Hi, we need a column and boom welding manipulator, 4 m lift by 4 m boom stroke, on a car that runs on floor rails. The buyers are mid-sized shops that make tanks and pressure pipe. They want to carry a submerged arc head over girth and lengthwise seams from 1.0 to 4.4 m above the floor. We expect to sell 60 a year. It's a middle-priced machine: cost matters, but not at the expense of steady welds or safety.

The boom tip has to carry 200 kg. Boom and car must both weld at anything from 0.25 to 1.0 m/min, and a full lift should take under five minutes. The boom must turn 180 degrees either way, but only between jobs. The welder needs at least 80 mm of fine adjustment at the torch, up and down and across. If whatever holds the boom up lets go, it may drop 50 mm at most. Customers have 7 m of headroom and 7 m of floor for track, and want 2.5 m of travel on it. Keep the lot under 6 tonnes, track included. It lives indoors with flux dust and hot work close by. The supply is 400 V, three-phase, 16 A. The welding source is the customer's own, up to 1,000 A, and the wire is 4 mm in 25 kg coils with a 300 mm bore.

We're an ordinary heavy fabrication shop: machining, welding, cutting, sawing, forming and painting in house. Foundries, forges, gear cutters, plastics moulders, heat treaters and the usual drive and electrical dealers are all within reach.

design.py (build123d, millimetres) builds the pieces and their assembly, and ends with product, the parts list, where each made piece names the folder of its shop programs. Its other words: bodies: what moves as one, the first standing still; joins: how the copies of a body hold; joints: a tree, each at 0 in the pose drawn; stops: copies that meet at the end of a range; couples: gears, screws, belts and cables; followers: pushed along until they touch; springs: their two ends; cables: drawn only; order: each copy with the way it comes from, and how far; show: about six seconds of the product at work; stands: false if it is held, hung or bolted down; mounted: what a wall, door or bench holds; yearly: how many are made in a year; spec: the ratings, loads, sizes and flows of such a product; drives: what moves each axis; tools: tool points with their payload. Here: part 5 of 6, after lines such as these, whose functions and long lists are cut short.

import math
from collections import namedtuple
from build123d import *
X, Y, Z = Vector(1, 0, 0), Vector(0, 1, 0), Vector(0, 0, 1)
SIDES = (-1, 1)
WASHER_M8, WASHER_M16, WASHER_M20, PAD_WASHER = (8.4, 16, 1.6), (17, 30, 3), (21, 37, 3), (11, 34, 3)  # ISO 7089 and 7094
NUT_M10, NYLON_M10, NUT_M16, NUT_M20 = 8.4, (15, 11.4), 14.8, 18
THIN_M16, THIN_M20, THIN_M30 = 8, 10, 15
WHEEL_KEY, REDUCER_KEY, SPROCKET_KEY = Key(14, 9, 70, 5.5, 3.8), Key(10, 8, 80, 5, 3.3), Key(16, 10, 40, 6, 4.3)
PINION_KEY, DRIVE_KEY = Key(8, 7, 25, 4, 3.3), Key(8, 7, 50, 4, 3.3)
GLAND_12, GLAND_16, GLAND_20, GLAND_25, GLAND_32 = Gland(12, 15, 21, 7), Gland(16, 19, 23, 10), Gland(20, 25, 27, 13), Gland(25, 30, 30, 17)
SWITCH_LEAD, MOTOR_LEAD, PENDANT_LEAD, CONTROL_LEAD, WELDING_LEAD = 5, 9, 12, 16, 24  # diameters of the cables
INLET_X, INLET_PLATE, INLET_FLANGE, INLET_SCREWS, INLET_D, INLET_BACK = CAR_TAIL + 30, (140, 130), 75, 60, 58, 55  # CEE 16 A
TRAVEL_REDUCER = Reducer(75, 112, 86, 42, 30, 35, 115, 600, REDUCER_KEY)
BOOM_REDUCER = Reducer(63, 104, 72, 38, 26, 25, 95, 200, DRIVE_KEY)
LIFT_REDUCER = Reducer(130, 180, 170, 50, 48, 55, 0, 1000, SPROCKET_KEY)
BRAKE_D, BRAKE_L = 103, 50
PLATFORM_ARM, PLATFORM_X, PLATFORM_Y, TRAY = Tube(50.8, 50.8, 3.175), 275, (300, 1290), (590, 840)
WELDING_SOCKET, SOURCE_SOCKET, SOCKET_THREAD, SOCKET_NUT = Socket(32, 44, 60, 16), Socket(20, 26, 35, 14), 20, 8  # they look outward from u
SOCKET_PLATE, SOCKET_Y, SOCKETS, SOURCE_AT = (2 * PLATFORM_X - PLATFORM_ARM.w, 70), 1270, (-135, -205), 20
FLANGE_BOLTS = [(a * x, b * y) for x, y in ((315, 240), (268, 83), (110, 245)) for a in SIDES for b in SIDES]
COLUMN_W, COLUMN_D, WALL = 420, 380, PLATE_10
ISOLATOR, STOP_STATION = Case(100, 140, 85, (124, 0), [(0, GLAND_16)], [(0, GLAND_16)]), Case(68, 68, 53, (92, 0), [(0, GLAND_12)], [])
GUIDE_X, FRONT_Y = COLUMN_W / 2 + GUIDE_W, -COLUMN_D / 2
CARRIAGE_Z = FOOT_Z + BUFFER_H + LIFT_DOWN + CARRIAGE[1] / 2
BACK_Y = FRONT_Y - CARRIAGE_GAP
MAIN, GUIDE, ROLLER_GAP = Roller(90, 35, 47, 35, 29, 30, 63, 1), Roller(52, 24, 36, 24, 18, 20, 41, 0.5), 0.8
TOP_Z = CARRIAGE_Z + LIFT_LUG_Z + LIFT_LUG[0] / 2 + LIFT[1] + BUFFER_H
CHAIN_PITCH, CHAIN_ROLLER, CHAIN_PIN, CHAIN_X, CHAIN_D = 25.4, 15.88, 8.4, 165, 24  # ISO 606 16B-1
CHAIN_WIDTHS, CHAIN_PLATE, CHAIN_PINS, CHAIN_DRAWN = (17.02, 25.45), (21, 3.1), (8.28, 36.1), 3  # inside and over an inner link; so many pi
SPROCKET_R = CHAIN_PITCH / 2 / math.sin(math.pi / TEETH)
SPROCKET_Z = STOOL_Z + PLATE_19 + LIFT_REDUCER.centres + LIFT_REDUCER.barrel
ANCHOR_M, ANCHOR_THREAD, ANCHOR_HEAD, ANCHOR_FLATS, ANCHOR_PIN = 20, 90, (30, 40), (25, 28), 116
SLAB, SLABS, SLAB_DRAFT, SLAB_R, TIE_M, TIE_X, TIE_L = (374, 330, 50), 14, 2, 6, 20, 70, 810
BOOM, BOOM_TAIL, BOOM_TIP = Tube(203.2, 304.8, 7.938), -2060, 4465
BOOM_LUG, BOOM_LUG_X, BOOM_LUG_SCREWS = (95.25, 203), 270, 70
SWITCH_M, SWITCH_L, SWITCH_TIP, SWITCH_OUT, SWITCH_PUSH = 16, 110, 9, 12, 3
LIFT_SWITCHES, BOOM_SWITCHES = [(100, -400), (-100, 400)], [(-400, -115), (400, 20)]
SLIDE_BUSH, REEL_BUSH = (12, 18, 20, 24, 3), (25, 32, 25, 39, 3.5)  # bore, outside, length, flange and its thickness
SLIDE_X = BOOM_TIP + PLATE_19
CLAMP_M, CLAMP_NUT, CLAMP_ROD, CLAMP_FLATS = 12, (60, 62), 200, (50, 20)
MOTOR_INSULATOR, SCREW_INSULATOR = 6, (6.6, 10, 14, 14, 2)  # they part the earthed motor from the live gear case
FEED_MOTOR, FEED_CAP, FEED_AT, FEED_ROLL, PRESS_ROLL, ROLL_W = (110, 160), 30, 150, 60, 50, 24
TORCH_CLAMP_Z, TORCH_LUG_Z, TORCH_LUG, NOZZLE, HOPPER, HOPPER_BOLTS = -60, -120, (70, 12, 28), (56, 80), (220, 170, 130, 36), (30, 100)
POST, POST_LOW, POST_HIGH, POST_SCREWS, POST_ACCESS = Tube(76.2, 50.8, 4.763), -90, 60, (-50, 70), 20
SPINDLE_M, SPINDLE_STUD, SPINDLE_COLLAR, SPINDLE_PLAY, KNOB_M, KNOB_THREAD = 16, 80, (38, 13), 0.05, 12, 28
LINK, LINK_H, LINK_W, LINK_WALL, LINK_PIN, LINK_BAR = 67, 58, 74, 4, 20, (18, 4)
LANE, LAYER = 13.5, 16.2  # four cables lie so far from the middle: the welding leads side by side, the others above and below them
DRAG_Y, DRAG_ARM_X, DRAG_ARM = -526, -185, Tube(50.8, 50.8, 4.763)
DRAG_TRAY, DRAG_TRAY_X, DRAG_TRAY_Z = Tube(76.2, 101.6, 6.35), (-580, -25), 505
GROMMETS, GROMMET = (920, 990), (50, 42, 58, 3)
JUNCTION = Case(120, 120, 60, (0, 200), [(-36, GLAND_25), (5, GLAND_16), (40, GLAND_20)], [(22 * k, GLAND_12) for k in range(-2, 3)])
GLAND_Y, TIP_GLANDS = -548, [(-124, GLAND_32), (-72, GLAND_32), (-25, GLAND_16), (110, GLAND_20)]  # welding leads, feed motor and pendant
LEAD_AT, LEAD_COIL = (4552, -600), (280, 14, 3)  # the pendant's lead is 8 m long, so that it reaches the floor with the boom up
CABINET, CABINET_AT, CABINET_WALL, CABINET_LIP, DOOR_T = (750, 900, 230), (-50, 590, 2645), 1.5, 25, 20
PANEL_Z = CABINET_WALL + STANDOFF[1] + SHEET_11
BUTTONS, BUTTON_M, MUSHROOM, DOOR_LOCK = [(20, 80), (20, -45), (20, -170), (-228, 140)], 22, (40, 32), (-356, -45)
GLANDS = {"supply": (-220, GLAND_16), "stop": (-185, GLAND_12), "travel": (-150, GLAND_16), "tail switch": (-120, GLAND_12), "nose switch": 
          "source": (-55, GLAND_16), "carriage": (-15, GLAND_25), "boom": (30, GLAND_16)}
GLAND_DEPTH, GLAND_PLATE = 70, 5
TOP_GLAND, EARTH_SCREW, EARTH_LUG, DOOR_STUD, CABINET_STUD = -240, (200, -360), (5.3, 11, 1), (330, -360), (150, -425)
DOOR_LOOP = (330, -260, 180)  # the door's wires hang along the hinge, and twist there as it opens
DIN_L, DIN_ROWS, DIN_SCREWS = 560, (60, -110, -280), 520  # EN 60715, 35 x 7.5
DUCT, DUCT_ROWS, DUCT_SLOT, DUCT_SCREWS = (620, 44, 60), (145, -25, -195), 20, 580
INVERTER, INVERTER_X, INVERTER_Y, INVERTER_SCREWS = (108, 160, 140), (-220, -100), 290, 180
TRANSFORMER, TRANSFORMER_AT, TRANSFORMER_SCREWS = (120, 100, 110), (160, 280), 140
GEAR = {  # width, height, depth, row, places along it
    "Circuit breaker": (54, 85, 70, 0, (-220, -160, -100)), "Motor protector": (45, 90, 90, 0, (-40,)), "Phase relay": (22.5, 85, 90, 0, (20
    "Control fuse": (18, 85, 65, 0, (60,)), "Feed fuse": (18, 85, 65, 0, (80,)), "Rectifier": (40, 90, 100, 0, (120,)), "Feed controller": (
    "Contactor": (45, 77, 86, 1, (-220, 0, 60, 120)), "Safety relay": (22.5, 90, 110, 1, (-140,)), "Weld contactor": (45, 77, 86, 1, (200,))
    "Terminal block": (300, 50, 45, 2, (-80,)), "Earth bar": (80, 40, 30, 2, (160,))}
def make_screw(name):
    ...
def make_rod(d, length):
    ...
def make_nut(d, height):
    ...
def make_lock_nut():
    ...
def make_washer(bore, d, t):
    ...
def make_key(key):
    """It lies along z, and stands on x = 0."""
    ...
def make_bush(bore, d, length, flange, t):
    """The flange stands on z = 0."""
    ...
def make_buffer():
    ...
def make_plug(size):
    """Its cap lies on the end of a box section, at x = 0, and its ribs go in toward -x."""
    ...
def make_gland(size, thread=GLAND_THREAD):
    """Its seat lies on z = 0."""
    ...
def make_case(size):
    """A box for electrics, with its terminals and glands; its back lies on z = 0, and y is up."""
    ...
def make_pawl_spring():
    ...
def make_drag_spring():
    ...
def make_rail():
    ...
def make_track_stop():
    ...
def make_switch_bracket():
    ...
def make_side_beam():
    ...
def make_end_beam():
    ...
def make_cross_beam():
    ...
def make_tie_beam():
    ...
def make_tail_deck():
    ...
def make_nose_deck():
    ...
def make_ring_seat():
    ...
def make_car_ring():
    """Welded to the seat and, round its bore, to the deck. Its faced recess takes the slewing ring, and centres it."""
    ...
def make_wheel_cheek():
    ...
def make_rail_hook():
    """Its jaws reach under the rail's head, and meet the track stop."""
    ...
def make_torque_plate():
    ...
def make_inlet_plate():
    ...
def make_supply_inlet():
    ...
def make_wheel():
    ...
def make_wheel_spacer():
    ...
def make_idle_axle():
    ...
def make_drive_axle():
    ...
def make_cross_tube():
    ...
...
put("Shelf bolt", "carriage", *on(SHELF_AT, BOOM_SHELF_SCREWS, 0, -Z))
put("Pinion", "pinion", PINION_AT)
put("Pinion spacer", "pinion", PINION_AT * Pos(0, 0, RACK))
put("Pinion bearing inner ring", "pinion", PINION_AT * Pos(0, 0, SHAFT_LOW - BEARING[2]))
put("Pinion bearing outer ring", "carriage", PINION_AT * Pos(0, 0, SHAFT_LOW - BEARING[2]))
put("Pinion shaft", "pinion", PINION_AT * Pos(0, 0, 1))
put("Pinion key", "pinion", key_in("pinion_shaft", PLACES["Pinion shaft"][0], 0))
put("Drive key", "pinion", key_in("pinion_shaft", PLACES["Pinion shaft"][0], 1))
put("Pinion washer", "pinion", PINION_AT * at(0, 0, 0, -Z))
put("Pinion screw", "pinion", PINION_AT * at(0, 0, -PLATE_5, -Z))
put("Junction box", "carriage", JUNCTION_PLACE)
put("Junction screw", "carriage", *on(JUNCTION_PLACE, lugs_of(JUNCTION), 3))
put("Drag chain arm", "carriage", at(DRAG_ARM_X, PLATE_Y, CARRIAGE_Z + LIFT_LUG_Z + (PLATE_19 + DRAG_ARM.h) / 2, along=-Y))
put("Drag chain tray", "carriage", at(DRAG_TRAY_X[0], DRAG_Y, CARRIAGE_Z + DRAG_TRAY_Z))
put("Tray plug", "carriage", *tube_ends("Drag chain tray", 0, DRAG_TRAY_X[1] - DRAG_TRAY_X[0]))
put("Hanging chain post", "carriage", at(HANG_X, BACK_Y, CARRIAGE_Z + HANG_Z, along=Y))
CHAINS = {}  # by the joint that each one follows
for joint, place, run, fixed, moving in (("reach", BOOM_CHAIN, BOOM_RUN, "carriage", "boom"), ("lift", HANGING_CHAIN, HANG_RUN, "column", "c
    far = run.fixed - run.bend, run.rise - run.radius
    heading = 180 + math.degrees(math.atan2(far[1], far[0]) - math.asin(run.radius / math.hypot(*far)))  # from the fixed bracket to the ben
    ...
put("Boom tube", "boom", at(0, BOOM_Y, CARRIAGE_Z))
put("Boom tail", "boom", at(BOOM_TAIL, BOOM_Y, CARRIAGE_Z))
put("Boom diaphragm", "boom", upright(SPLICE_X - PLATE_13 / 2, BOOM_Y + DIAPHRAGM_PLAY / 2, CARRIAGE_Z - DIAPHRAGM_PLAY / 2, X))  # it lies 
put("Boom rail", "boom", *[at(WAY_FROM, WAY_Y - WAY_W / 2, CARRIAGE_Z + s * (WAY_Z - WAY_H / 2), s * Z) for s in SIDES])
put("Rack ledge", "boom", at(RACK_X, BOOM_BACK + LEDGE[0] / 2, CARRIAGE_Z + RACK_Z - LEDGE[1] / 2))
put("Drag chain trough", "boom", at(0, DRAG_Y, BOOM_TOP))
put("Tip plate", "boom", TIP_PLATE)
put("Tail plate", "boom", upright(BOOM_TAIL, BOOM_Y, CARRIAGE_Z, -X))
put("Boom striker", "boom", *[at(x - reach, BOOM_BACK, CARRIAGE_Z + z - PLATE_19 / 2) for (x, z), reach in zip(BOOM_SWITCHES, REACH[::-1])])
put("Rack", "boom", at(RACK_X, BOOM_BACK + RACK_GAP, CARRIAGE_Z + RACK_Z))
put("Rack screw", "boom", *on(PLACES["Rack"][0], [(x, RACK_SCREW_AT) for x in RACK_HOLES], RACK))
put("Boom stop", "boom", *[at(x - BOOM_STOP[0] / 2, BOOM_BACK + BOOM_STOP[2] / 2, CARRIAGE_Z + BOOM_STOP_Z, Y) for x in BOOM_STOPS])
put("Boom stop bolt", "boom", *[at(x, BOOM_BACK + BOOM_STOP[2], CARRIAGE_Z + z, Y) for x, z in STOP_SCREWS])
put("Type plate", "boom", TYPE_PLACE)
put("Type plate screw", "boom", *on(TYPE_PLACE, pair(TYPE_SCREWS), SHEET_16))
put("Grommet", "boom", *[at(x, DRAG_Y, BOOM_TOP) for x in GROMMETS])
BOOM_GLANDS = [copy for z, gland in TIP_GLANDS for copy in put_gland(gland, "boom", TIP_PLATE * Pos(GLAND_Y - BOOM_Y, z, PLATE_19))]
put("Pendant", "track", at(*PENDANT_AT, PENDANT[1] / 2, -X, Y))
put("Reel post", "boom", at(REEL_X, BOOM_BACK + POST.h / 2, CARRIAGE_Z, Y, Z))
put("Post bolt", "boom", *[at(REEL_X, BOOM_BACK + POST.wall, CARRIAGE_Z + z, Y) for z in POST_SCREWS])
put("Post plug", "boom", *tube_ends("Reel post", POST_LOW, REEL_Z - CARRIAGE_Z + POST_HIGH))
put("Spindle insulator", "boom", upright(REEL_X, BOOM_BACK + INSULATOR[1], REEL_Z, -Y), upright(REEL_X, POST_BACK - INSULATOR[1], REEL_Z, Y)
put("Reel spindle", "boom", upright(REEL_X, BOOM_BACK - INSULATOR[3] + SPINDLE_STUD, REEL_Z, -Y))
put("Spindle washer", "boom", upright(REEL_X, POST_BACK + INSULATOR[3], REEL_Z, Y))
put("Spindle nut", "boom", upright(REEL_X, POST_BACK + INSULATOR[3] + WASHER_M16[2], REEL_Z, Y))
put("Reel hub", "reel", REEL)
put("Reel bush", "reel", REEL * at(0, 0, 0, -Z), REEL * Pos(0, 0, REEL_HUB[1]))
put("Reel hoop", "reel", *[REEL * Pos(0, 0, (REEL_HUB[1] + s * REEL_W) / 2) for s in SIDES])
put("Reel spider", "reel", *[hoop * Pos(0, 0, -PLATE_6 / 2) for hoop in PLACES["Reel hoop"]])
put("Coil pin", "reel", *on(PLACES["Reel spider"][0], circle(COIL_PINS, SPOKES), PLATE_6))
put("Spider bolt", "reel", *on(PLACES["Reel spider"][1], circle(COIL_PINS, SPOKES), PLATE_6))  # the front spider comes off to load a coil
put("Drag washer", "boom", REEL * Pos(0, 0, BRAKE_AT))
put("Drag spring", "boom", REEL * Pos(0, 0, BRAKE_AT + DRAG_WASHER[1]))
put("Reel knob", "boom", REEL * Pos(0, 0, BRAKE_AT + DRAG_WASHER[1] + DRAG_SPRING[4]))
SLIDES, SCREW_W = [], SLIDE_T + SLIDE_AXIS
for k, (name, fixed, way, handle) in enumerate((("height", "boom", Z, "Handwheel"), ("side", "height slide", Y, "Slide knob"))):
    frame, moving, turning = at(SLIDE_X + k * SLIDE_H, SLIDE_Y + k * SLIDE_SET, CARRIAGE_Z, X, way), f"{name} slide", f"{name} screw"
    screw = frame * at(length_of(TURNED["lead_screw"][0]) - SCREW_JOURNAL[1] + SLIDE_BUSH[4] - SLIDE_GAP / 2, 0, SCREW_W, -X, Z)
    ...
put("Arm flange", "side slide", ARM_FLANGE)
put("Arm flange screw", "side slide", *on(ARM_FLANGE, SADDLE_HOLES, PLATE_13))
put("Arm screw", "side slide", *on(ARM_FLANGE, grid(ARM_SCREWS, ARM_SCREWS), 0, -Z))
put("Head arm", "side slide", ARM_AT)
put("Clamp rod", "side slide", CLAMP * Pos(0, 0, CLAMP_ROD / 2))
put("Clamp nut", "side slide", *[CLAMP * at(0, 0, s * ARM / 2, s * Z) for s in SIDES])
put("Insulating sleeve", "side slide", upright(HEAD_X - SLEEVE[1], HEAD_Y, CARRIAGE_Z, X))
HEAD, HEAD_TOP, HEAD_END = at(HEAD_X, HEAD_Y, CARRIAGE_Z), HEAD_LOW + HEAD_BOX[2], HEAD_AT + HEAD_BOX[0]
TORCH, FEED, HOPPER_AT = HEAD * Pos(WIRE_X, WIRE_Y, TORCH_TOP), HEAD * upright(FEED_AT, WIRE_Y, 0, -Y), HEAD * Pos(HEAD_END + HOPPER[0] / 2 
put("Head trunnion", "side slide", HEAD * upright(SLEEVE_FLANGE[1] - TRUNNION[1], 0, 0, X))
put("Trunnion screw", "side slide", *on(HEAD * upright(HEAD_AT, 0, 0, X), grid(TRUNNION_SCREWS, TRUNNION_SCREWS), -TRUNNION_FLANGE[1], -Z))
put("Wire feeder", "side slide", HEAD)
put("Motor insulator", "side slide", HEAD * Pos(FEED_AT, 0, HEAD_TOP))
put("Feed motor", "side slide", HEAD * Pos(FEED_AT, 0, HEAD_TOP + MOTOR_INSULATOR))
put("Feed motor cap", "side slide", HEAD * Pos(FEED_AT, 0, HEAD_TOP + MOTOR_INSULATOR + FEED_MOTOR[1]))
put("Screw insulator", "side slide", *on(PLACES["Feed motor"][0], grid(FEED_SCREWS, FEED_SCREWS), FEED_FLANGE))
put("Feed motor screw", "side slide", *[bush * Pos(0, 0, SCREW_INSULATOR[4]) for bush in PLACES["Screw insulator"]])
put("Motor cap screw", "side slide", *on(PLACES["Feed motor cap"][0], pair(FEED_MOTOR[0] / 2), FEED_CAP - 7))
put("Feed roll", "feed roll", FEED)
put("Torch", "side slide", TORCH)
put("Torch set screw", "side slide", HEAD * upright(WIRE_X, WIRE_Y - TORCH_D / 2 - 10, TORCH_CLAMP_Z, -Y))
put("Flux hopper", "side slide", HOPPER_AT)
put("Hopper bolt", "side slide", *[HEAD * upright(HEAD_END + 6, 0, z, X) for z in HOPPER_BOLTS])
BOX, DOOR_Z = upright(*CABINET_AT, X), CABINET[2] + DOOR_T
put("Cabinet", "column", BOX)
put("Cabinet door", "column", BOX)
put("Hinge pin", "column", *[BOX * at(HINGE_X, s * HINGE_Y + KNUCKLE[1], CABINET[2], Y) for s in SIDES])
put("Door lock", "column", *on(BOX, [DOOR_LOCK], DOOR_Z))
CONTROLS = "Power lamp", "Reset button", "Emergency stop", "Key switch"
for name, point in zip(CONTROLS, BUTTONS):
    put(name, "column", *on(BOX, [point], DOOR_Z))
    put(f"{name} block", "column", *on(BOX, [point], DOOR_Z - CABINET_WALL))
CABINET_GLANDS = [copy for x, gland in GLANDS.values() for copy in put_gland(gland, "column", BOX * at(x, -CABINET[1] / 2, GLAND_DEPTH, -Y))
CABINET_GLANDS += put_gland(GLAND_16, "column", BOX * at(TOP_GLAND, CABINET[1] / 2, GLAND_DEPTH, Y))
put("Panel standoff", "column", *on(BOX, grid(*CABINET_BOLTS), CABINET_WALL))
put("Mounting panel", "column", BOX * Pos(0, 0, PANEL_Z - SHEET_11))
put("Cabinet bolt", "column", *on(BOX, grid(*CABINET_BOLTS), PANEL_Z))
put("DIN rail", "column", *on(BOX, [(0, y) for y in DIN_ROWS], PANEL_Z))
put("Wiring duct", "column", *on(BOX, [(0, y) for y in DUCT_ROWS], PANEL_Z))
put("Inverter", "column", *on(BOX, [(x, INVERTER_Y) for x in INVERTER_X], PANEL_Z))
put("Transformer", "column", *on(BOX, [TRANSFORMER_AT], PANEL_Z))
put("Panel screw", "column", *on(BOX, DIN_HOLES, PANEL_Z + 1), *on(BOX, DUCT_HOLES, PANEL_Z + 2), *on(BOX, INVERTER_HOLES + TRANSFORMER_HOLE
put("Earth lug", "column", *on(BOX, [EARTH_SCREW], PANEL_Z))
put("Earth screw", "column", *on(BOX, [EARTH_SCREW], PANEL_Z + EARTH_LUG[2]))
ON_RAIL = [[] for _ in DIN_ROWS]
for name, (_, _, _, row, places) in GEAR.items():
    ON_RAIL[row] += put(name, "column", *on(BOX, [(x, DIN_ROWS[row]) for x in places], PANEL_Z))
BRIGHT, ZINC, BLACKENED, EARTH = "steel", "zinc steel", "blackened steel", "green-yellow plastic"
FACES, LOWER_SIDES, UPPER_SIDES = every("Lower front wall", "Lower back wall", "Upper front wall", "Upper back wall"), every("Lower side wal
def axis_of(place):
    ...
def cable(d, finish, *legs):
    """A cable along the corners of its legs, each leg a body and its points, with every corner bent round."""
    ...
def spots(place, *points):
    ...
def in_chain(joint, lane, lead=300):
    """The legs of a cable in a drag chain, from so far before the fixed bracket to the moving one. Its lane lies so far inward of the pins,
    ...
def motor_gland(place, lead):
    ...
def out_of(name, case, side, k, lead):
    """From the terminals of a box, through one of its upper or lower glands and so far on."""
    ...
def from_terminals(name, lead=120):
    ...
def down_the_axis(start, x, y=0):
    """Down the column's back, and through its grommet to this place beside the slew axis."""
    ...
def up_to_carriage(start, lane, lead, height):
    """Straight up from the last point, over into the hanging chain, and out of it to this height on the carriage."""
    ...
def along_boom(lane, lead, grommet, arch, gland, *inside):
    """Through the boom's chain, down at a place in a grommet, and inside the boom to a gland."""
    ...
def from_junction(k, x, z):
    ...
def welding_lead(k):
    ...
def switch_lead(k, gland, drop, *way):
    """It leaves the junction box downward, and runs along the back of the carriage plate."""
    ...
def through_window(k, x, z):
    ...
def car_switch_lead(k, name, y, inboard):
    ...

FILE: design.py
def terminal(copy, side, x=None):
    """Where a wire meets the upper or lower side of a device in the cabinet, and the duct that lies there."""
    name, k = copy.rsplit("-", 1)
    middle, y, _ = (BOX.inverse() * PLACES[name][int(k) - 1]).position
    height = {"Inverter": INVERTER, "Transformer": TRANSFORMER, **GEAR}[name][1]
    return middle if x is None else x, y + side * height / 2, min((row for row in DUCT_ROWS if (row - y) * side > 0), key=lambda row: abs(row - y))


def loom(k, a, b):
    (xa, ya, duct_a), (xb, yb, duct_b), z = terminal(*a), terminal(*b), PANEL_Z + 18 + 2 * (k % 5)
    edge = math.copysign(DUCT[0] / 2 + 22, xa + xb)
    way = [(xa, duct_a), (edge, duct_a), (edge, duct_b), (xb, duct_b)] if duct_a != duct_b else [(xa, duct_a), (xb, duct_b)] if abs(xa - xb) > 1 else []
    return cable(4, EARTH if a[0] == "Earth bar-1" else "black rubber", ["column", *spots(BOX, *[(x, y, z) for x, y in [(xa, ya), *way, (xb, yb)]])])


def door_wire(x, y):
    (edge, low, z), relay = DOOR_LOOP, (GEAR["Safety relay"][4][0], DIN_ROWS[1])
    return cable(4, "blue rubber", ["column", *spots(BOX, (x, y, DOOR_Z - CABINET_WALL - 46), (x, y, z), (edge, y, z), (edge, low, z), (edge - 50, low, z - 25), (edge - 50, relay[1], z - 25), (*relay, z - 25),
                                                     (*relay, PANEL_Z + GEAR["Safety relay"][2]))])


def coiled(lead):
    """The rest of the pendant's lead, which lies in a coil on the floor."""
    (x, y), (radius, step, turns) = LEAD_AT, LEAD_COIL
    for k in range(1, 4 * turns + 1):
        a, r = k * math.pi / 2, radius + step * k / 4
        lead["through"].append(["track", [round(x + r * math.sin(a), 2), round(y + radius - r * math.cos(a), 2), lead["d"] / 2], [round(math.cos(a)), round(math.sin(a)), 0]])
    lead["through"].append(["track", list(*spots(PLACES["Pendant"][0], (0, 0, 40))), [1, 0, 0]])
    return lead


def lift_chain(x, front, inner):
    """A roller chain 16B-1, which is pinned to the anchors; the pawls' yoke hangs on one end, the counterweight on the other.

    Its end links are pieces; between them it is drawn as a cable through the sprocket's teeth
    """
    arc = [(x, -SPROCKET_R * (1 + math.cos(a)), SPROCKET_Z + SPROCKET_R * math.sin(a), a) for a in (k * math.pi / 4 for k in range(5))]
    ends = [list((place * Pos(0, 0, CHAIN_DRAWN * CHAIN_PITCH + CHAIN_ROLLER / 2)).position) for place in (front, inner)]
    return {"d": CHAIN_D, "finish": BLACKENED, "through": [["carriage", ends[0], [0, 0, 1]], *[["sprockets" if k == 2 else "column", list(p), [0, math.sin(a), math.cos(a)]] for k, (*p, a) in enumerate(arc)], ["counterweight", ends[1], [0, 0, -1]]]}


ABOVE, BELOW = 1, -1
TO = {name: ("Terminal block-1", ABOVE, DUCT_SLOT * round(x / DUCT_SLOT)) for name, (x, _) in {**GLANDS, "lift": (0, GLAND_16)}.items()}  # each faces its cable, and a slot of the duct
LOOMS = [
    (TO["supply"], ("Contactor-1", ABOVE)), (TO["supply"], ("Circuit breaker-3", BELOW)),
    (("Contactor-1", BELOW), ("Circuit breaker-1", BELOW)), (("Circuit breaker-1", BELOW), ("Circuit breaker-2", BELOW)), (("Circuit breaker-2", BELOW), ("Motor protector-1", BELOW)),
    (("Circuit breaker-1", ABOVE), ("Inverter-1", BELOW)), (("Circuit breaker-2", ABOVE), ("Inverter-2", BELOW)), (("Inverter-2", BELOW), TO["boom"]),
    *[(("Inverter-1", BELOW), TO[name]) for name in ("travel", "tail switch", "nose switch")],
    (("Motor protector-1", ABOVE), ("Contactor-2", ABOVE)), (("Contactor-2", ABOVE), ("Contactor-3", ABOVE)), (("Contactor-3", ABOVE), ("Contactor-4", ABOVE)),
    *[((f"Contactor-{k}", BELOW), TO["lift"]) for k in (2, 3, 4)],
    (("Circuit breaker-3", ABOVE), ("Phase relay-1", ABOVE)), (("Circuit breaker-3", ABOVE), ("Transformer-1", BELOW)),
    (("Transformer-1", BELOW), ("Control fuse-1", ABOVE)), (("Control fuse-1", BELOW), ("Rectifier-1", BELOW)),
    (("Transformer-1", BELOW), ("Feed fuse-1", ABOVE)), (("Feed fuse-1", BELOW), ("Weld contactor-1", ABOVE)), (("Weld contactor-1", BELOW), ("Feed controller-1", BELOW)),
    (("Feed controller-1", BELOW), ("Weld contactor-1", ABOVE)), (("Weld contactor-1", BELOW), TO["source"]), (("Feed controller-1", ABOVE), TO["source"]), (("Feed controller-1", ABOVE), ("Inverter-2", BELOW)),
    (("Phase relay-1", BELOW), ("Safety relay-1", ABOVE)), (("Rectifier-1", BELOW), ("Safety relay-1", ABOVE)),
    *[(("Safety relay-1", BELOW), device) for device in (("Contactor-1", BELOW), ("Weld contactor-1", BELOW), TO["stop"])],
    *[(device, TO["carriage"]) for device in (("Rectifier-1", ABOVE), ("Feed controller-1", ABOVE), ("Safety relay-1", BELOW), ("Contactor-2", BELOW), ("Contactor-3", BELOW), ("Inverter-1", BELOW), ("Inverter-2", BELOW))],
    (("Earth bar-1", ABOVE), TO["supply"])]
LIFT_LEAD, SAG = motor_gland(LIFT_MOTOR, 45), [(-240, -138, -175), (-110, -130, -230), (-10, -115, -268)]
JUNCTION_Y, SOURCE_LEAD = BACK_Y + 0.6 * JUNCTION.d, spots(PLACES["Source socket"][0] * Pos(0, 0, SOURCE_SOCKET.h), (0, 900, 835), (0, 0, 835), (0, 0, 0))
CONTROL_END, FEED_Z, PENDANT_Z = out_of("Junction box", JUNCTION, ABOVE, 0, 360)[::-1], CARRIAGE_Z + TIP_GLANDS[2][0], CARRIAGE_Z + TIP_GLANDS[3][0]
CABLES = [
    *[lift_chain(s * CHAIN_X, PLACES["Lift chain"][k + 2], PLACES["Lift chain"][k]) for k, s in enumerate(SIDES)],
    cable(MOTOR_LEAD, "black rubber", down_the_axis(out_of("Isolator", ISOLATOR, BELOW, 0, 50), -10), ["car", (-10, 0, INLET_Z), *spots(INLET, (0, 0, -INLET_BACK))]),
    cable(MOTOR_LEAD, "black rubber", ["column", *from_terminals("supply"), *out_of("Isolator", ISOLATOR, ABOVE, 0, 300)[::-1]]),
    cable(SWITCH_LEAD, "grey rubber", ["column", *from_terminals("stop"), *out_of("Stop station", STOP_STATION, ABOVE, 0, 300)[::-1]]),
    cable(MOTOR_LEAD, "black rubber", down_the_axis(from_terminals("travel"), 10), ["car", (10, 0, 300), (10, 400, 300), *motor_gland(TRAVEL_MOTOR, 150)]),
    car_switch_lead(5, "tail switch", -10, 110), car_switch_lead(6, "nose switch", 10, 500),
    cable(MOTOR_LEAD, "grey rubber", ["column", *from_terminals("source"), *SOURCE_LEAD]),
    cable(MOTOR_LEAD, "black rubber", ["column", *spots(BOX, (0, DIN_ROWS[2], PANEL_Z + GEAR["Terminal block"][2]), (0, DIN_ROWS[2], 125), (0, 190, 125), (0, 280, GLAND_DEPTH), (0, 410, GLAND_DEPTH),
                                                        (TOP_GLAND, 410, GLAND_DEPTH), (TOP_GLAND, 530, GLAND_DEPTH)),
                                        *[(LIFT_LEAD[0].X, y, z) for y, z in ((COLUMN_D / 2 + 10, CABINET_AT[2] + 530), (COLUMN_D / 2 + 10, TOP_Z - 200), (LIFT_LEAD[0].Y, TOP_Z - 40))], *LIFT_LEAD]),
    cable(MOTOR_LEAD, "black rubber", *up_to_carriage([*from_terminals("boom", 160), (-260, 620, 2035), (-222, 178, 2300)], (LAYER, 0), 160, 690), ["carriage", *motor_gland(BOOM_MOTOR, 300)]),
    cable(CONTROL_LEAD, "grey rubber", *up_to_carriage([*from_terminals("carriage"), (-170, 575, 2075), (-170, 270, 2300)], (-LAYER, 0), 200, CONTROL_END[0].Z - CARRIAGE_Z), ["carriage", *CONTROL_END]),
    *[welding_lead(k) for k in range(len(SOCKETS))],
    cable(MOTOR_LEAD, "black rubber", from_junction(1, -490, 602), *along_boom((-LAYER, 0), 300, (GROMMETS[0] - 8, -11), 45, 2, (GROMMETS[0] - 8, DRAG_Y - 11, FEED_Z - 75), (BOOM_TIP - 900, DRAG_Y + 30, FEED_Z - 35)),
          ["boom", (SLIDE_X + 54, GLAND_Y, FEED_Z), (SLIDE_X + 54, GLAND_Y - 35, FEED_Z - 40), (SLIDE_X + 54, GLAND_Y - 35, FEED_Z - 75)],
          ["side slide", *spots(HEAD * Pos(0, -30), *SAG, (FEED_AT, -130, -315), (FEED_AT, -130, 180)), *spots(HEAD, (FEED_AT, 2 - FEED_MOTOR[0] / 2, 180))]),
    coiled(cable(PENDANT_LEAD, "grey rubber", from_junction(2, -520, 565), *along_boom((LAYER, 0), 260, (GROMMETS[1] + 8, 11), 160, 3),
                 ["boom", (LEAD_AT[0], GLAND_Y, PENDANT_Z), (*LEAD_AT, PENDANT_Z - 40), (*LEAD_AT, CARRIAGE_Z - 300)], ["track", (*LEAD_AT, PENDANT_LEAD / 2), (LEAD_AT[0] + 50, LEAD_AT[1], PENDANT_LEAD / 2)])),
    switch_lead(4, 0, 100, *through_window(4, -150, 300)), switch_lead(1, 1, 115, *through_window(1, LIFT_SWITCHES[1][0], 300)), switch_lead(0, 3, 145, *through_window(0, LIFT_SWITCHES[0][0], -300)),
    switch_lead(3, 2, 130, (BOOM_SWITCHES[1][0], JUNCTION_Y, None), (BOOM_SWITCHES[1][0], FRONT_Y + 4, -60)), switch_lead(2, 4, 20, (BOOM_SWITCHES[0][0], FRONT_Y + 4, -75)),
    cable(24, "black rubber", ["side slide", *spots(HOPPER_AT, (0, 0, -HOPPER[2] - 30), (0, 0, -HOPPER[2] - 90)), *spots(TORCH, (150, 0, -168), (50, 0, -268))]),  # flux hose
    *[cable(3, EARTH, ["column", *spots(BOX, (x, DIN_ROWS[2] - GEAR["Earth bar"][1] / 2, PANEL_Z + 18), (x, y, PANEL_Z + 18), *way)])
      for x, y, *way in ((170, EARTH_SCREW[1], (EARTH_SCREW[0] - EARTH_LUG[1] / 2, EARTH_SCREW[1], PANEL_Z + 2)), (190, -330, (DOOR_STUD[0], -330, 60), (DOOR_STUD[0], -420, 140), (*DOOR_STUD, 190), (*DOOR_STUD, CABINET[2])),
                         (CABINET_STUD[0], -340, (CABINET_STUD[0], -380, 60), (*CABINET_STUD, 60), (*CABINET_STUD, DOOR_T)))],
    *[cable(LINK_H, "black plastic", *in_chain(joint, (0, 0), 0)) for joint in CHAINS],  # the drag chains' rolling lengths
    *[loom(k, a, b) for k, (a, b) in enumerate(LOOMS)],
    *[door_wire(x, y) for x, y in BUTTONS],
]


# ======================================================================== Order of assembly

def step(copies, way=None, travel=0):
    return {"put": copies} | ({"from": list(way), "travel": travel} if way else {})


def path(copies, *moves):
    return {"put": copies, "path": [list(move) for move in moves]}


def one_by_one(copies, way, travel):
    return [step([copy], way, travel) for copy in copies]


def seat(copies, travel=100, way=1):
    """Steps that bring each copy along its own axis."""
    ways = {}
    for copy in copies:
        name, k = copy.rsplit("-", 1)
        ways.setdefault(tuple(axis_of(PLACES[name][int(k) - 1]) * way), []).append(copy)
    return [step(copies, Vector(axis), travel) for axis, copies in ways.items()]


def plugs(name, way):
    return [step(every(name)[k::2], s * way, 25) for k, s in enumerate(SIDES)]


def group(name, *steps):
    return {"group": name, "steps": list(steps)}


def parts_of(name):
    return every(*[f"{name} {part}" for part in ("reducer case", "worm wheel", "motor housing", "motor cowl", "motor rotor")])


def switch_steps(body):
    numbers = [k for k, switch in enumerate(SWITCHES, 1) if switch[0] == body]
    return [*[step([f"Limit switch-{k}", f"Switch plunger-{k}"], -axis_of(SWITCHES[k - 1][1]), 130) for k in numbers], *seat([f"Switch nut-{k}" for k in numbers], 100)]


def chain_steps(*numbers):
    """Each chain's end is held to its anchor, and the connecting link is pushed through both and closed."""
    return [s for k, side in zip(numbers, SIDES) for s in (step([f"Lift chain-{k}"], Z, 40), step([f"Connecting link-{k}"], side * X, 45), step([f"Closing plate-{k}"], -side * X, 20))]


def wheel_steps(k, w):
    out, inner, outer = w["side"] * Y, w[-w["side"]], w[w["side"]]
    drive = [path(parts_of("Travel"), Y * 8, -Z * 600), *seat(every("Torque plate washer"), 40), *seat(every("Torque plate bolt"), 40)] if k == 0 else []
    tube = [path(every("Cross tube"), -Y * 70, -Z * 400)] if k == 1 else []
    return [step(w["wheel"], -Z, 400), step(inner["spacer"], -out, 60), step(inner["unit"], -out, 60), path(inner["bolts"], -out * 60, -Z * 400), *drive, *tube,
            group(f"axle {k + 1}", step(w["axle"]), step(w["keys"], X, 30)), step([f"@axle {k + 1}"], out, 550), step(outer["spacer"], out, 120), step(outer["unit"], out, 80), *seat(outer["bolts"], 50),
            *seat(inner["grub"] + outer["grub"], 25)]


def roller_steps(rollers):
    return [s for r in rollers for s in (step(r["unit"], axis_of(r["place"]), 80), *seat(r["nut"], 170))]


def lug_steps(name, lugs):
    steps = []
    for k, lug in enumerate(lugs, 1):
        bearing = [step(every("Pinion bearing inner ring", "Pinion bearing outer ring"), Z, 40)] if lug["lug"] == ["Pinion lug-1"] else []
        steps += [group(f"{name} {k}", step(lug["lug"]), *roller_steps(lug["rollers"]), *bearing),
                  path([f"@{name} {k}"], lug["way"] * 50, -Y * 400) if name == "boom lug" else step([f"@{name} {k}"], lug["way"], 400), *seat(lug["screws"], 55)]
    return steps


def slide_steps(s):
    guide = group(f"{s['name']} guide", step(s["blocks"][:1]), step(s["bush"], s["way"], 40), step(s["screw"], s["way"], 300), step(s["saddle"], s["way"], 250))
    return [step(s["base"], X, 60), *seat(s["base screws"], 40), step(s["rails"], X, 40), *seat(s["rail screws"], 40), step(s["carriages"], s["way"], 170),
            guide, step([f"@{s['name']} guide", *s["blocks"][1:]], X, 100), *seat(s["saddle screws"], 40), *seat(s["block screws"], 70), step(s["handle"], -s["way"], 100), *seat(s["grub"], 30)]


CAR_STEPS = [
    step(["Side beam-1"]), step(every("End beam", "Cross beam"), Z, 200), step(["Side beam-2"], Z, 200), step(every("Tie beam"), Z, 200), *one_by_one(every("Tail deck", "Nose deck", "Ring seat", "Car ring"), Z, 100),
    step(every("Stop lug"), Z, 100), step(every("Wheel cheek", "Torque plate", "Inlet plate"), -Z, 400), step(every("Rail hook"), -Z, 200), step(every("Switch bracket"), -Z, 200), *seat(every("Supply inlet"), 100), *seat(every("Inlet screw"), 80),
    *[s for k, w in enumerate(WHEELS) for s in wheel_steps(k, w)], *seat(every("Cross tube bolt"), 90), *seat(every("Cross tube nut"), 40), *switch_steps("car")]
TABLE_STEPS = [
    step(["Turntable-1"]), step(["Table ring-1"], -Z, 40), step(every("Platform arm"), Z, 60), step(["Platform tray-1"], Z, 60), step(["Socket plate-1"], -Z, 80), *plugs("Platform plug", Y),
    *seat(every("Welding socket", "Source socket"), 40), *seat(every("Welding socket nut", "Source socket nut"), 40), step(["Stop peg-1"], -Z, 40)]
WEIGHT_STEPS = [
    step(["Weight plate-1"]), *one_by_one(every("Weight slab") + ["Weight plate-2"], Z, 60), step(every("Tie rod"), Z, 850), *seat(every("Tie washer"), 60), *seat(every("Tie nut"), 60), *seat(every("Weight pad"), 60),
    *seat(every("Pad washer"), 60), *seat(every("Pad bolt"), 60), group("inner anchors", step(every("Chain anchor")[:2]), step(every("Anchor lock nut")[:2], -Z, 60)), step(["@inner anchors"], Z, 100),
    *chain_steps(1, 2)]

COLUMN_STEPS = [
    step(["Foot flange-1"]), step(LOWER_SIDES, Z, 50), step(FACES[:2], Z, 2700), step(UPPER_SIDES, Z, 400), step(FACES[2:], Z, 2500), step(every("Column rail"), -Y, 200), step(every("Gusset"), Y, 400),
    step(["Top plate-1"], Z, 50), step(every("Stool leg", "Lifting eye"), Z, 50), step(["Stool plate-1"], Z, 50), step(every("Cabinet arm", "Hanging chain arm"), Y, 150), step(every("Lift striker"), -Y, 100),
    *one_by_one(every("Safety rack"), -Y, 100), *seat(every("Wall grommet"), 40),
    step(every("Isolator", "Isolator handle"), Y, 40), step(every("Stop station", "Stop station button"), Y, 40), *seat(every("Wall box screw"), 140),
    *seat(every("Port cover")[:-2], 40), *seat(every("Port cover screw")[:-8], 40),
    *seat(every("Buffer"), 40), group("counterweight", *WEIGHT_STEPS), step(["@counterweight"], -Z, 4860)]
BOOM_STEPS = [
    step(["Boom tube-1"]), *one_by_one(every("Boom diaphragm", "Boom tail", "Tail plate"), -X, 50), step(["Tip plate-1"], X, 50), step(every("Boom rail", "Rack ledge", "Boom striker"), Y, 150),
    step(["Drag chain trough-1"], Z, 60), step(["Rack-1"], Y, 100), *seat(every("Rack screw"), 100), step(every("Boom stop"), Y, 60), *seat(every("Boom stop bolt"), 80), *seat(every("Type plate"), 20), *seat(every("Type plate screw"), 20),
    *seat(every("Grommet"), 60), *seat(BOOM_GLANDS, 30)]
PAWL_STEPS = [step(["Chain yoke-1"]), step(every("Pawl"), -Z, 60), step(every("Anchor lock nut")[2:], Z, 60), step(every("Chain anchor")[2:], Z, 120), step(every("Anchor nut"), -Z, 60)]
CARRIAGE_STEPS = [
    step(["Carriage plate-1"]), step(every("Carriage rib", "Carriage stiffener", "Boom roller cup"), -Y, 150), step(["Drag chain arm-1"], -Y, 150), step(["Drag chain tray-1"], -Y, 100), step(["Drive shelf-1"], Z, 50),
    step(every("Lift roller cup", "Pawl lug", "Hanging chain post"), Y, 200), *plugs("Tray plug", X), step(["Junction box-1"], Y, 200), *seat(every("Junction screw"), 80), *roller_steps(LIFT_MAINS + BOOM_MAINS),
    group("pawls", *PAWL_STEPS), step(["@pawls"], Y, 200), *seat(every("Pawl pin"), 60), *seat(every("Pawl circlip"), 20, -1), *seat(every("Pawl set screw"), 30),
    *[s for k in (1, 2) for s in (group(f"plunger {k}", step([f"Plunger housing-{k}"]), *one_by_one([f"Pawl spring-{k}", f"Pawl plunger-{k}"], Y, 100)), step([f"@plunger {k}"], -Y, 80))],
    *switch_steps("carriage"), group("boom", *BOOM_STEPS), step(["@boom"], -Y, 400), *lug_steps("boom lug", LUGS["boom"])]
UNDER_BOOM = -X * BOOM_LUG_X, -Z * 350, -Y * 700
PINION_STEPS = [
    step(["Pinion shaft-1"], Z, 560), path(["Pinion spacer-1"], -Z * 110, *UNDER_BOOM), path(["Pinion key-1"], *UNDER_BOOM),
    *[path([copy], -Z * 50, *UNDER_BOOM) for copy in every("Pinion", "Pinion washer", "Pinion screw")],
    step(["Drive key-1"], -X, 40), step(parts_of("Boom"), Z, 150), *seat(every("Shelf bolt"), 40)]
REEL_STEPS = [
    step(["Reel hub-1"]), *seat(["Reel spider-1"], 160, -1), *seat(["Reel hoop-1"], 160, -1), *seat(every("Coil pin"), 160), *seat(every("Reel bush"), 40),
    group("reel front", step(["Reel spider-2"]), *seat(["Reel hoop-2"], 60)), step(["@reel front"], -Y, 60), *seat(every("Spider bolt"), 40)]
CABINET_STEPS = [
    step(["Cabinet-1"], X, 100), *seat(CABINET_GLANDS, 40), step(every("Panel standoff"), X, 300),
    *[group(f"rail {k}", step([rail]), *[step([device], Y, DIN_L + 100) for device in sorted(devices, key=lambda copy: terminal(copy, BELOW if k < 2 else ABOVE)[0])]) for k, (rail, devices) in enumerate(zip(every("DIN rail"), ON_RAIL))],
    group("panel", step(["Mounting panel-1"]), *[step([f"@rail {k}"], X, 150) for k in range(len(DIN_ROWS))], step(every("Wiring duct", "Inverter", "Transformer", "Earth lug"), X, 150),
          *seat(every("Panel screw", "Earth screw"), 170)),
    step(["@panel"], X, 300), *seat(every("Cabinet bolt"), 300),
    group("door", step(["Cabinet door-1"]), step(every(*CONTROLS), X, 40), step(every(*[f"{name} block" for name in CONTROLS]), -X, 40)),
    step(["@door"], X, 100), *seat(every("Hinge pin"), 80), *seat(every("Door lock"), 60)]
ORDER = [
    step(every("Rail")), group("car", *CAR_STEPS), step(["@car"], X, 2900), *[step(every("Track stop")[2 * k:2 * k + 2], s * Y, 100) for k, s in enumerate(SIDES)],
    step(every("Track striker"), Z, 40), *seat(every("Track buffer"), 30),
    *[path(every("Track stop bolt")[6 * k:6 * k + 6], -s * Y * 100, Z * 700) for k, s in enumerate(SIDES)],
    *seat(every("Slew buffer"), 20), step(every("Slewing outer ring", "Slewing inner ring", "Stop dog"), Z, 100), *seat(every("Outer ring screw", "Dog screw"), 120),
    group("turntable", *TABLE_STEPS), step(["@turntable"], Z, 120), *seat(every("Inner ring screw"), 100),
    group("column", *COLUMN_STEPS), step(["@column"], Z, 200),
    *[path([copy], Z * 100, Vector(x, 0) * 2 if abs(y) < COLUMN_D / 2 else Vector(0, y) * 3) for name in ("Foot washer", "Foot bolt") for copy, (x, y) in zip(every(name), FLANGE_BOLTS)],
    *seat(every("Lock screw"), 150), *seat(every("Lock bar"), 160),
    step(parts_of("Lift") + ["Lift brake-1"], Z, 100), *seat(every("Reducer foot bolt"), 50), *seat(every("Sprocket"), 100), *seat(every("Sprocket washer"), 50), *seat(every("Sprocket bolt"), 60),
    group("carriage", *CARRIAGE_STEPS), step(["@carriage"], -Y, 500), *lug_steps("lift lug", LUGS["lift"]),
    *chain_steps(3, 4),  # until here the carriage hangs on the crane, and the counterweight lies on its transit bar
    *seat(every("Port cover")[-2:], 40), *seat(every("Port cover screw")[-8:], 40),
    *PINION_STEPS, step(CHAINS["reach"]["copies"], Z, 200), step(CHAINS["lift"]["copies"], Y, 100), *seat(every("Drag chain screw"), 25),
    *[s for torch_slide in SLIDES for s in slide_steps(torch_slide)],
    group("arm", step(["Head arm-1"]), step(["Arm flange-1"], -X, 30), *seat(every("Arm screw"), 40)), step(["@arm"], X, 50), *seat(every("Arm flange screw"), 320),
    group("head", step(every("Wire feeder", "Motor insulator", "Feed motor", "Screw insulator", "Feed motor cap", "Feed roll")), *seat(every("Feed motor screw", "Motor cap screw"), 200), step(["Head trunnion-1"], -X, 30),
          *seat(every("Trunnion screw"), 220), step(["Insulating sleeve-1"], -X, 160), step(["Torch-1"], -Z, 60), *seat(every("Torch set screw"), 30),
          step(["Flux hopper-1"], X, 50), *seat(every("Hopper bolt"), 24)),
    step(["@head"], X, 160), step(["Clamp rod-1"], Z, 200), *seat(every("Clamp nut"), 70),
    step(["Reel post-1"], Y, 50), *seat(every("Post bolt"), 80), *plugs("Post plug", Z), *seat(every("Spindle insulator"), 50), step(["Reel spindle-1"], -Y, 120), *one_by_one(every("Spindle washer", "Spindle nut"), Y, 50),
    group("reel", *REEL_STEPS), step(["@reel"], -Y, 220), *one_by_one(every("Drag washer", "Drag spring", "Reel knob"), -Y, 80),
    *CABINET_STEPS, step(["Pendant-1"], Z, 100)]


if __name__ == "__main__":
    assembly = Compound(children=[
        *placed("Rail", make_rail()),  # Rail
        *placed("Track stop", make_track_stop()),  # Track stop
        *placed("Track stop bolt", make_screw("Track stop bolt")),  # Track stop bolt
        *placed("Track buffer", make_buffer()),  # Track buffer
        *placed("Track striker", make_striker()),  # Track striker
        *placed("Side beam", make_side_beam()),  # Side beam
        *placed("End beam", make_end_beam()),  # End beam
        *placed("Cross beam", make_cross_beam()),  # Cross beam
        *placed("Tie beam", make_tie_beam()),  # Tie beam
        *placed("Tail deck", make_tail_deck()),  # Tail deck
        *placed("Nose deck", make_nose_deck()),  # Nose deck
        *placed("Ring seat", make_ring_seat()),  # Ring seat
        *placed("Car ring", make_car_ring()),  # Car ring
        *placed("Inlet plate", make_inlet_plate()),  # Inlet plate
        *placed("Supply inlet", make_supply_inlet()),  # Supply inlet
        *placed("Inlet screw", make_screw("Inlet screw")),  # Inlet screw
        *placed("Switch bracket", make_switch_bracket()),  # Switch bracket
        *placed("Wheel", make_wheel()),  # Wheel
        *placed("Drive axle", make_drive_axle()),  # Drive axle
        *placed("Wheel key", make_key(WHEEL_KEY)),  # Wheel key
        *placed("Rail hook", make_rail_hook()),  # Rail hook
        *placed("Reducer key", make_key(REDUCER_KEY)),  # Reducer key
        *placed("Wheel cheek", make_wheel_cheek()),  # Wheel cheek
        *placed("Wheel spacer", make_wheel_spacer()),  # Wheel spacer
        *placed("Wheel bearing housing", make_wheel_bearing_housing()),  # Wheel bearing housing
        *placed("Wheel bearing ring", make_wheel_bearing_ring()),  # Wheel bearing ring
        *placed("Wheel bearing bolt", make_screw("Wheel bearing bolt")),  # Wheel bearing bolt
        *placed("Axle set screw", make_screw("Axle set screw")),  # Axle set screw
        *placed("Idle axle", make_idle_axle()),  # Idle axle
        *placed("Cross tube", make_cross_tube()),  # Cross tube
        *placed("Cross tube bolt", make_screw("Cross tube bolt")),  # Cross tube bolt
        *placed("Cross tube nut", make_lock_nut()),  # Cross tube nut
        *placed("Travel reducer case", make_reducer_case(TRAVEL_REDUCER)),  # Travel reducer case
        *placed("Travel worm wheel", make_worm_wheel(TRAVEL_REDUCER)),  # Travel worm wheel
        *placed("Travel motor housing", make_motor_housing()),  # Travel motor housing
        *placed("Travel motor cowl", make_motor_cowl()),  # Travel motor cowl
        *placed("Travel motor rotor", make_rotor(TRAVEL_REDUCER)),  # Travel motor rotor
        *placed("Torque plate", make_torque_plate()),  # Torque plate
        *placed("Torque plate washer", make_washer(*WASHER_M8)),  # Torque plate washer
        *placed("Torque plate bolt", make_screw("Torque plate bolt")),  # Torque plate bolt
        *placed("Slewing outer ring", make_slewing_outer_ring()),  # Slewing outer ring
        *placed("Outer ring screw", make_screw("Outer ring screw")),  # Outer ring screw
        *placed("Stop dog", make_stop_dog()),  # Stop dog
        *placed("Dog screw", make_shoulder_screw()),  # Dog screw
        *placed("Slew buffer", make_buffer()),  # Slew buffer
        *placed("Stop lug", make_stop_lug()),  # Stop lug
        *placed("Slewing inner ring", make_slewing_inner_ring()),  # Slewing inner ring
        *placed("Table ring", make_table_ring()),  # Table ring
        *placed("Turntable", make_turntable()),  # Turntable
        *placed("Inner ring screw", make_screw("Inner ring screw")),  # Inner ring screw
        *placed("Stop peg", make_stop_peg()),  # Stop peg
        *placed("Lock screw", make_lock_screw()),  # Lock screw
        *placed("Lock bar", make_lock_bar()),  # Lock bar
        *placed("Platform arm", make_platform_arm()),  # Platform arm
        *placed("Platform plug", make_plug(PLATFORM_ARM)),  # Platform plug
        *placed("Platform tray", make_platform_tray()),  # Platform tray
        *placed("Socket plate", make_socket_plate()),  # Socket plate
        *placed("Welding socket", make_socket(WELDING_SOCKET)),  # Welding socket
        *placed("Welding socket nut", make_socket_nut(WELDING_SOCKET)),  # Welding socket nut
        *placed("Source socket", make_socket(SOURCE_SOCKET)),  # Source socket
        *placed("Source socket nut", make_socket_nut(SOURCE_SOCKET)),  # Source socket nut
        *placed("Foot flange", make_foot_flange()),  # Foot flange
        *placed("Foot washer", make_washer(*WASHER_M20)),  # Foot washer
        *placed("Foot bolt", make_screw("Foot bolt")),  # Foot bolt
        *placed("Lower front wall", make_lower_front_wall()),  # Lower front wall
        *placed("Upper front wall", make_upper_front_wall()),  # Upper front wall
        *placed("Lower back wall", make_lower_back_wall()),  # Lower back wall
        *placed("Upper back wall", make_upper_back_wall()),  # Upper back wall
        *placed("Lower side wall", make_lower_side_wall()),  # Lower side wall
        *placed("Upper side wall", make_upper_side_wall()),  # Upper side wall
        *placed("Column rail", make_column_rail()),  # Column rail
        *placed("Gusset", make_gusset()),  # Gusset
        *placed("Stool leg", make_stool_leg()),  # Stool leg
        *placed("Lifting eye", make_lifting_eye()),  # Lifting eye
        *placed("Cabinet arm", make_cabinet_arm()),  # Cabinet arm
        *placed("Safety rack", make_safety_rack()),  # Safety rack
        *placed("Top plate", make_top_plate()),  # Top plate
        *placed("Wall grommet", make_grommet(WALL)),  # Wall grommet
        *placed("Stool plate", make_stool_plate()),  # Stool plate
        *placed("Hanging chain arm", make_hanging_chain_arm()),  # Hanging chain arm
        *placed("Lift striker", make_striker()),  # Lift striker
        *placed("Buffer", make_buffer()),  # Buffer
        *placed("Isolator", make_case(ISOLATOR)),  # Isolator
        *placed("Isolator handle", make_isolator_handle()),  # Isolator handle
        *placed("Stop station", make_case(STOP_STATION)),  # Stop station
        *placed("Stop station button", make_stop_button()),  # Stop station button
        *placed("Wall box screw", make_screw("Wall box screw")),  # Wall box screw
        *placed("Port cover", make_port_cover()),  # Port cover
        *placed("Port cover screw", make_screw("Port cover screw")),  # Port cover screw
        *placed("Lift reducer case", make_reducer_case(LIFT_REDUCER)),  # Lift reducer case
        *placed("Lift worm wheel", make_worm_wheel(LIFT_REDUCER)),  # Lift worm wheel
        *placed("Lift motor housing", make_motor_housing()),  # Lift motor housing
        *placed("Lift motor cowl", make_motor_cowl(BRAKE_L)),  # Lift motor cowl
        *placed("Lift motor rotor", make_rotor(LIFT_REDUCER, BRAKE_L)),  # Lift motor rotor
        *placed("Lift brake", make_lift_brake()),  # Lift brake
        *placed("Reducer foot bolt", make_screw("Reducer foot bolt")),  # Reducer foot bolt
        *placed("Sprocket", make_sprocket()),  # Sprocket
        *placed("Sprocket washer", make_sprocket_washer()),  # Sprocket washer
        *placed("Sprocket bolt", make_screw("Sprocket bolt")),  # Sprocket bolt
        *placed("Weight plate", make_weight_plate()),  # Weight plate
        *placed("Weight slab", make_weight_slab()),  # Weight slab
        *placed("Tie rod", make_rod(TIE_M, TIE_L)),  # Tie rod
        *placed("Tie washer", make_washer(*WASHER_M20)),  # Tie washer
        *placed("Tie nut", make_nut(TIE_M, NUT_M20)),  # Tie nut
        *placed("Weight pad", make_weight_pad()),  # Weight pad
        *placed("Pad washer", make_washer(*PAD_WASHER)),  # Pad washer
        *placed("Pad bolt", make_screw("Pad bolt")),  # Pad bolt
        *placed("Chain anchor", make_chain_anchor()),  # Chain anchor
        *placed("Anchor lock nut", make_nut(ANCHOR_M, THIN_M20)),  # Anchor lock nut
        *placed("Carriage plate", make_carriage_plate()),  # Carriage plate
        *placed("Carriage rib", make_carriage_rib()),  # Carriage rib
        *placed("Carriage stiffener", make_carriage_stiffener()),  # Carriage stiffener
        *placed("Lift roller cup", make_lift_roller_cup()),  # Lift roller cup
        *placed("Main roller stud", make_roller_stud(MAIN)),  # Main roller stud
        *placed("Main roller ring", make_roller_ring(MAIN)),  # Main roller ring
        *placed("Main roller nut", make_nut(MAIN.stud, THIN_M30)),  # Main roller nut
        *placed("Boom roller cup", make_boom_roller_cup()),  # Boom roller cup
        *placed("Lift roller lug", make_lift_roller_lug()),  # Lift roller lug
        *placed("Guide roller stud", make_roller_stud(GUIDE)),  # Guide roller stud
        *placed("Guide roller ring", make_roller_ring(GUIDE)),  # Guide roller ring
        *placed("Guide roller nut", make_nut(GUIDE.stud, THIN_M20)),  # Guide roller nut
        *placed("Lug screw", make_screw("Lug screw")),  # Lug screw
        *placed("Boom roller lug", make_boom_roller_lug()),  # Boom roller lug
        *placed("Pinion lug", make_pinion_lug()),  # Pinion lug
        *placed("Chain yoke", make_chain_yoke()),  # Chain yoke
        *placed("Anchor nut", make_nut(ANCHOR_M, NUT_M20)),  # Anchor nut
        *placed("Lift chain", make_lift_chain()),  # Lift chain
        *placed("Connecting link", make_connecting_link()),  # Connecting link
        *placed("Closing plate", make_closing_plate()),  # Closing plate
        *placed("Pawl", make_pawl()),  # Pawl
        *placed("Pawl lug", make_pawl_lug()),  # Pawl lug
        *placed("Pawl pin", make_pawl_pin()),  # Pawl pin
        *placed("Pawl set screw", make_screw("Pawl set screw")),  # Pawl set screw
        *placed("Pawl circlip", make_circlip()),  # Pawl circlip
        *placed("Pawl plunger", make_pawl_plunger()),  # Pawl plunger
        *placed("Pawl spring", make_pawl_spring()),  # Pawl spring
        *placed("Plunger housing", make_plunger_housing()),  # Plunger housing
        *placed("Limit switch", make_limit_switch()),  # Limit switch
        *placed("Switch nut", make_nut(SWITCH_M, THIN_M16)),  # Switch nut
        *placed("Switch plunger", make_switch_plunger()),  # Switch plunger
        *placed("Boom reducer case", make_reducer_case(BOOM_REDUCER)),  # Boom reducer case
        *placed("Boom worm wheel", make_worm_wheel(BOOM_REDUCER)),  # Boom worm wheel
        *placed("Boom motor housing", make_motor_housing()),  # Boom motor housing
        *placed("Boom motor cowl", make_motor_cowl()),  # Boom motor cowl
        *placed("Boom motor rotor", make_rotor(BOOM_REDUCER)),  # Boom motor rotor
        *placed("Drive shelf", make_drive_shelf()),  # Drive shelf
        *placed("Shelf bolt", make_screw("Shelf bolt")),  # Shelf bolt
        *placed("Pinion", make_pinion()),  # Pinion
        *placed("Pinion spacer", make_pinion_spacer()),  # Pinion spacer
        *placed("Pinion bearing inner ring", make_bearing_inner_ring()),  # Pinion bearing inner ring
        *placed("Pinion bearing outer ring", make_bearing_outer_ring()),  # Pinion bearing outer ring
        *placed("Pinion shaft", make_pinion_shaft()),  # Pinion shaft
        *placed("Pinion key", make_key(PINION_KEY)),  # Pinion key
        *placed("Drive key", make_key(DRIVE_KEY)),  # Drive key
        *placed("Pinion washer", make_pinion_washer()),  # Pinion washer
        *placed("Pinion screw", make_screw("Pinion screw")),  # Pinion screw
        *placed("Junction box", make_case(JUNCTION)),  # Junction box
        *placed("Junction screw", make_screw("Junction screw")),  # Junction screw
        *placed("Drag chain arm", make_drag_chain_arm()),  # Drag chain arm
        *placed("Drag chain tray", make_drag_chain_tray()),  # Drag chain tray
        *placed("Tray plug", make_plug(DRAG_TRAY)),  # Tray plug
        *placed("Hanging chain post", make_hanging_chain_post()),  # Hanging chain post
        *placed("Fixed chain bracket", make_fixed_chain_bracket()),  # Fixed chain bracket
        *placed("Drag chain links", make_drag_chain_links()),  # Drag chain links
        *placed("Moving chain bracket", make_moving_chain_bracket()),  # Moving chain bracket
        *placed("Drag chain screw", make_screw("Drag chain screw")),  # Drag chain screw
        *placed("Boom tube", make_boom_tube()),  # Boom tube
        *placed("Boom tail", make_boom_tail()),  # Boom tail
        *placed("Boom diaphragm", make_boom_diaphragm()),  # Boom diaphragm
        *placed("Boom rail", make_boom_rail()),  # Boom rail
        *placed("Rack ledge", make_rack_ledge()),  # Rack ledge
        *placed("Drag chain trough", make_drag_chain_trough()),  # Drag chain trough
        *placed("Tip plate", make_tip_plate()),  # Tip plate
        *placed("Tail plate", make_tail_plate()),  # Tail plate
        *placed("Boom striker", make_striker()),  # Boom striker
        *placed("Rack", make_rack()),  # Rack
        *placed("Rack screw", make_screw("Rack screw")),  # Rack screw
        *placed("Boom stop", make_boom_stop()),  # Boom stop
        *placed("Boom stop bolt", make_screw("Boom stop bolt")),  # Boom stop bolt
        *placed("Type plate", make_type_plate()),  # Type plate
        *placed("Type plate screw", make_screw("Type plate screw")),  # Type plate screw
        *placed("Grommet", make_grommet(BOOM.wall)),  # Grommet
        *placed("Gland M12", make_gland(GLAND_12)),  # Gland M12
        *placed("Gland M16", make_gland(GLAND_16)),  # Gland M16
        *placed("Gland M20", make_gland(GLAND_20)),  # Gland M20
        *placed("Gland M25", make_gland(GLAND_25)),  # Gland M25
        *placed("Gland M32", make_gland(GLAND_32)),  # Gland M32
        *placed("Pendant", make_pendant()),  # Pendant
        *placed("Reel post", make_reel_post()),  # Reel post
        *placed("Post bolt", make_screw("Post bolt")),  # Post bolt
        *placed("Post plug", make_plug(POST)),  # Post plug
        *placed("Spindle insulator", make_spindle_insulator()),  # Spindle insulator
        *placed("Reel spindle", make_reel_spindle()),  # Reel spindle
        *placed("Spindle washer", make_washer(*WASHER_M16)),  # Spindle washer
        *placed("Spindle nut", make_nut(SPINDLE_M, NUT_M16)),  # Spindle nut
        *placed("Reel hub", make_reel_hub()),  # Reel hub
        *placed("Reel bush", make_bush(*REEL_BUSH)),  # Reel bush
        *placed("Reel hoop", make_reel_hoop()),  # Reel hoop
        *placed("Reel spider", make_reel_spider()),  # Reel spider
        *placed("Coil pin", make_coil_pin()),  # Coil pin
        *placed("Spider bolt", make_screw("Spider bolt")),  # Spider bolt
        *placed("Drag washer", make_drag_washer()),  # Drag washer
        *placed("Drag spring", make_drag_spring()),  # Drag spring
        *placed("Reel knob", make_reel_knob()),  # Reel knob
        *placed("Slide base", make_slide_base()),  # Slide base
        *placed("Slide base screw", make_screw("Slide base screw")),  # Slide base screw
        *placed("Slide end block", make_slide_end_block()),  # Slide end block
        *placed("End block screw", make_screw("End block screw")),  # End block screw
        *placed("Slide rail", make_slide_rail()),  # Slide rail
        *placed("Slide rail screw", make_screw("Slide rail screw")),  # Slide rail screw
        *placed("Slide carriage", make_slide_carriage()),  # Slide carriage
        *placed("Saddle screw", make_screw("Saddle screw")),  # Saddle screw
        *placed("Slide bush", make_bush(*SLIDE_BUSH)),  # Slide bush
        *placed("Slide saddle", make_slide_saddle()),  # Slide saddle
        *placed("Lead screw", make_lead_screw()),  # Lead screw
        *placed("Handwheel", make_handwheel()),  # Handwheel
        *placed("Handle set screw", make_screw("Handle set screw")),  # Handle set screw
        *placed("Slide knob", make_slide_knob()),  # Slide knob
        *placed("Arm flange", make_arm_flange()),  # Arm flange
        *placed("Arm flange screw", make_screw("Arm flange screw")),  # Arm flange screw
        *placed("Arm screw", make_screw("Arm screw")),  # Arm screw
        *placed("Head arm", make_head_arm()),  # Head arm
        *placed("Clamp rod", make_rod(CLAMP_M, CLAMP_ROD)),  # Clamp rod
        *placed("Clamp nut", make_clamp_nut()),  # Clamp nut
        *placed("Insulating sleeve", make_insulating_sleeve()),  # Insulating sleeve
        *placed("Head trunnion", make_head_trunnion()),  # Head trunnion
        *placed("Trunnion screw", make_screw("Trunnion screw")),  # Trunnion screw
        *placed("Wire feeder", make_wire_feeder()),  # Wire feeder
        *placed("Motor insulator", make_motor_insulator()),  # Motor insulator
        *placed("Screw insulator", make_bush(*SCREW_INSULATOR)),  # Screw insulator
        *placed("Feed motor", make_feed_motor()),  # Feed motor
        *placed("Feed motor cap", make_feed_motor_cap()),  # Feed motor cap
        *placed("Feed motor screw", make_screw("Feed motor screw")),  # Feed motor screw
        *placed("Motor cap screw", make_screw("Motor cap screw")),  # Motor cap screw
        *placed("Feed roll", make_feed_roll()),  # Feed roll
        *placed("Torch", make_torch()),  # Torch
        *placed("Torch set screw", make_screw("Torch set screw")),  # Torch set screw
        *placed("Flux hopper", make_flux_hopper()),  # Flux hopper
        *placed("Hopper bolt", make_screw("Hopper bolt")),  # Hopper bolt
        *placed("Cabinet", make_cabinet()),  # Cabinet
        *placed("Cabinet door", make_cabinet_door()),  # Cabinet door
        *placed("Hinge pin", make_hinge_pin()),  # Hinge pin
        *placed("Door lock", make_door_lock()),  # Door lock
        *placed("Power lamp", make_button()),  # Power lamp
        *placed("Power lamp block", make_contact_block()),  # Power lamp block
        *placed("Reset button", make_button()),  # Reset button
        *placed("Reset button block", make_contact_block()),  # Reset button block
        *placed("Emergency stop", make_button(*MUSHROOM)),  # Emergency stop
        *placed("Emergency stop block", make_contact_block()),  # Emergency stop block
        *placed("Key switch", make_button()),  # Key switch
        *placed("Key switch block", make_contact_block()),  # Key switch block
        *placed("Panel standoff", make_panel_standoff()),  # Panel standoff
        *placed("Mounting panel", make_mounting_panel()),  # Mounting panel
        *placed("Cabinet bolt", make_screw("Cabinet bolt")),  # Cabinet bolt
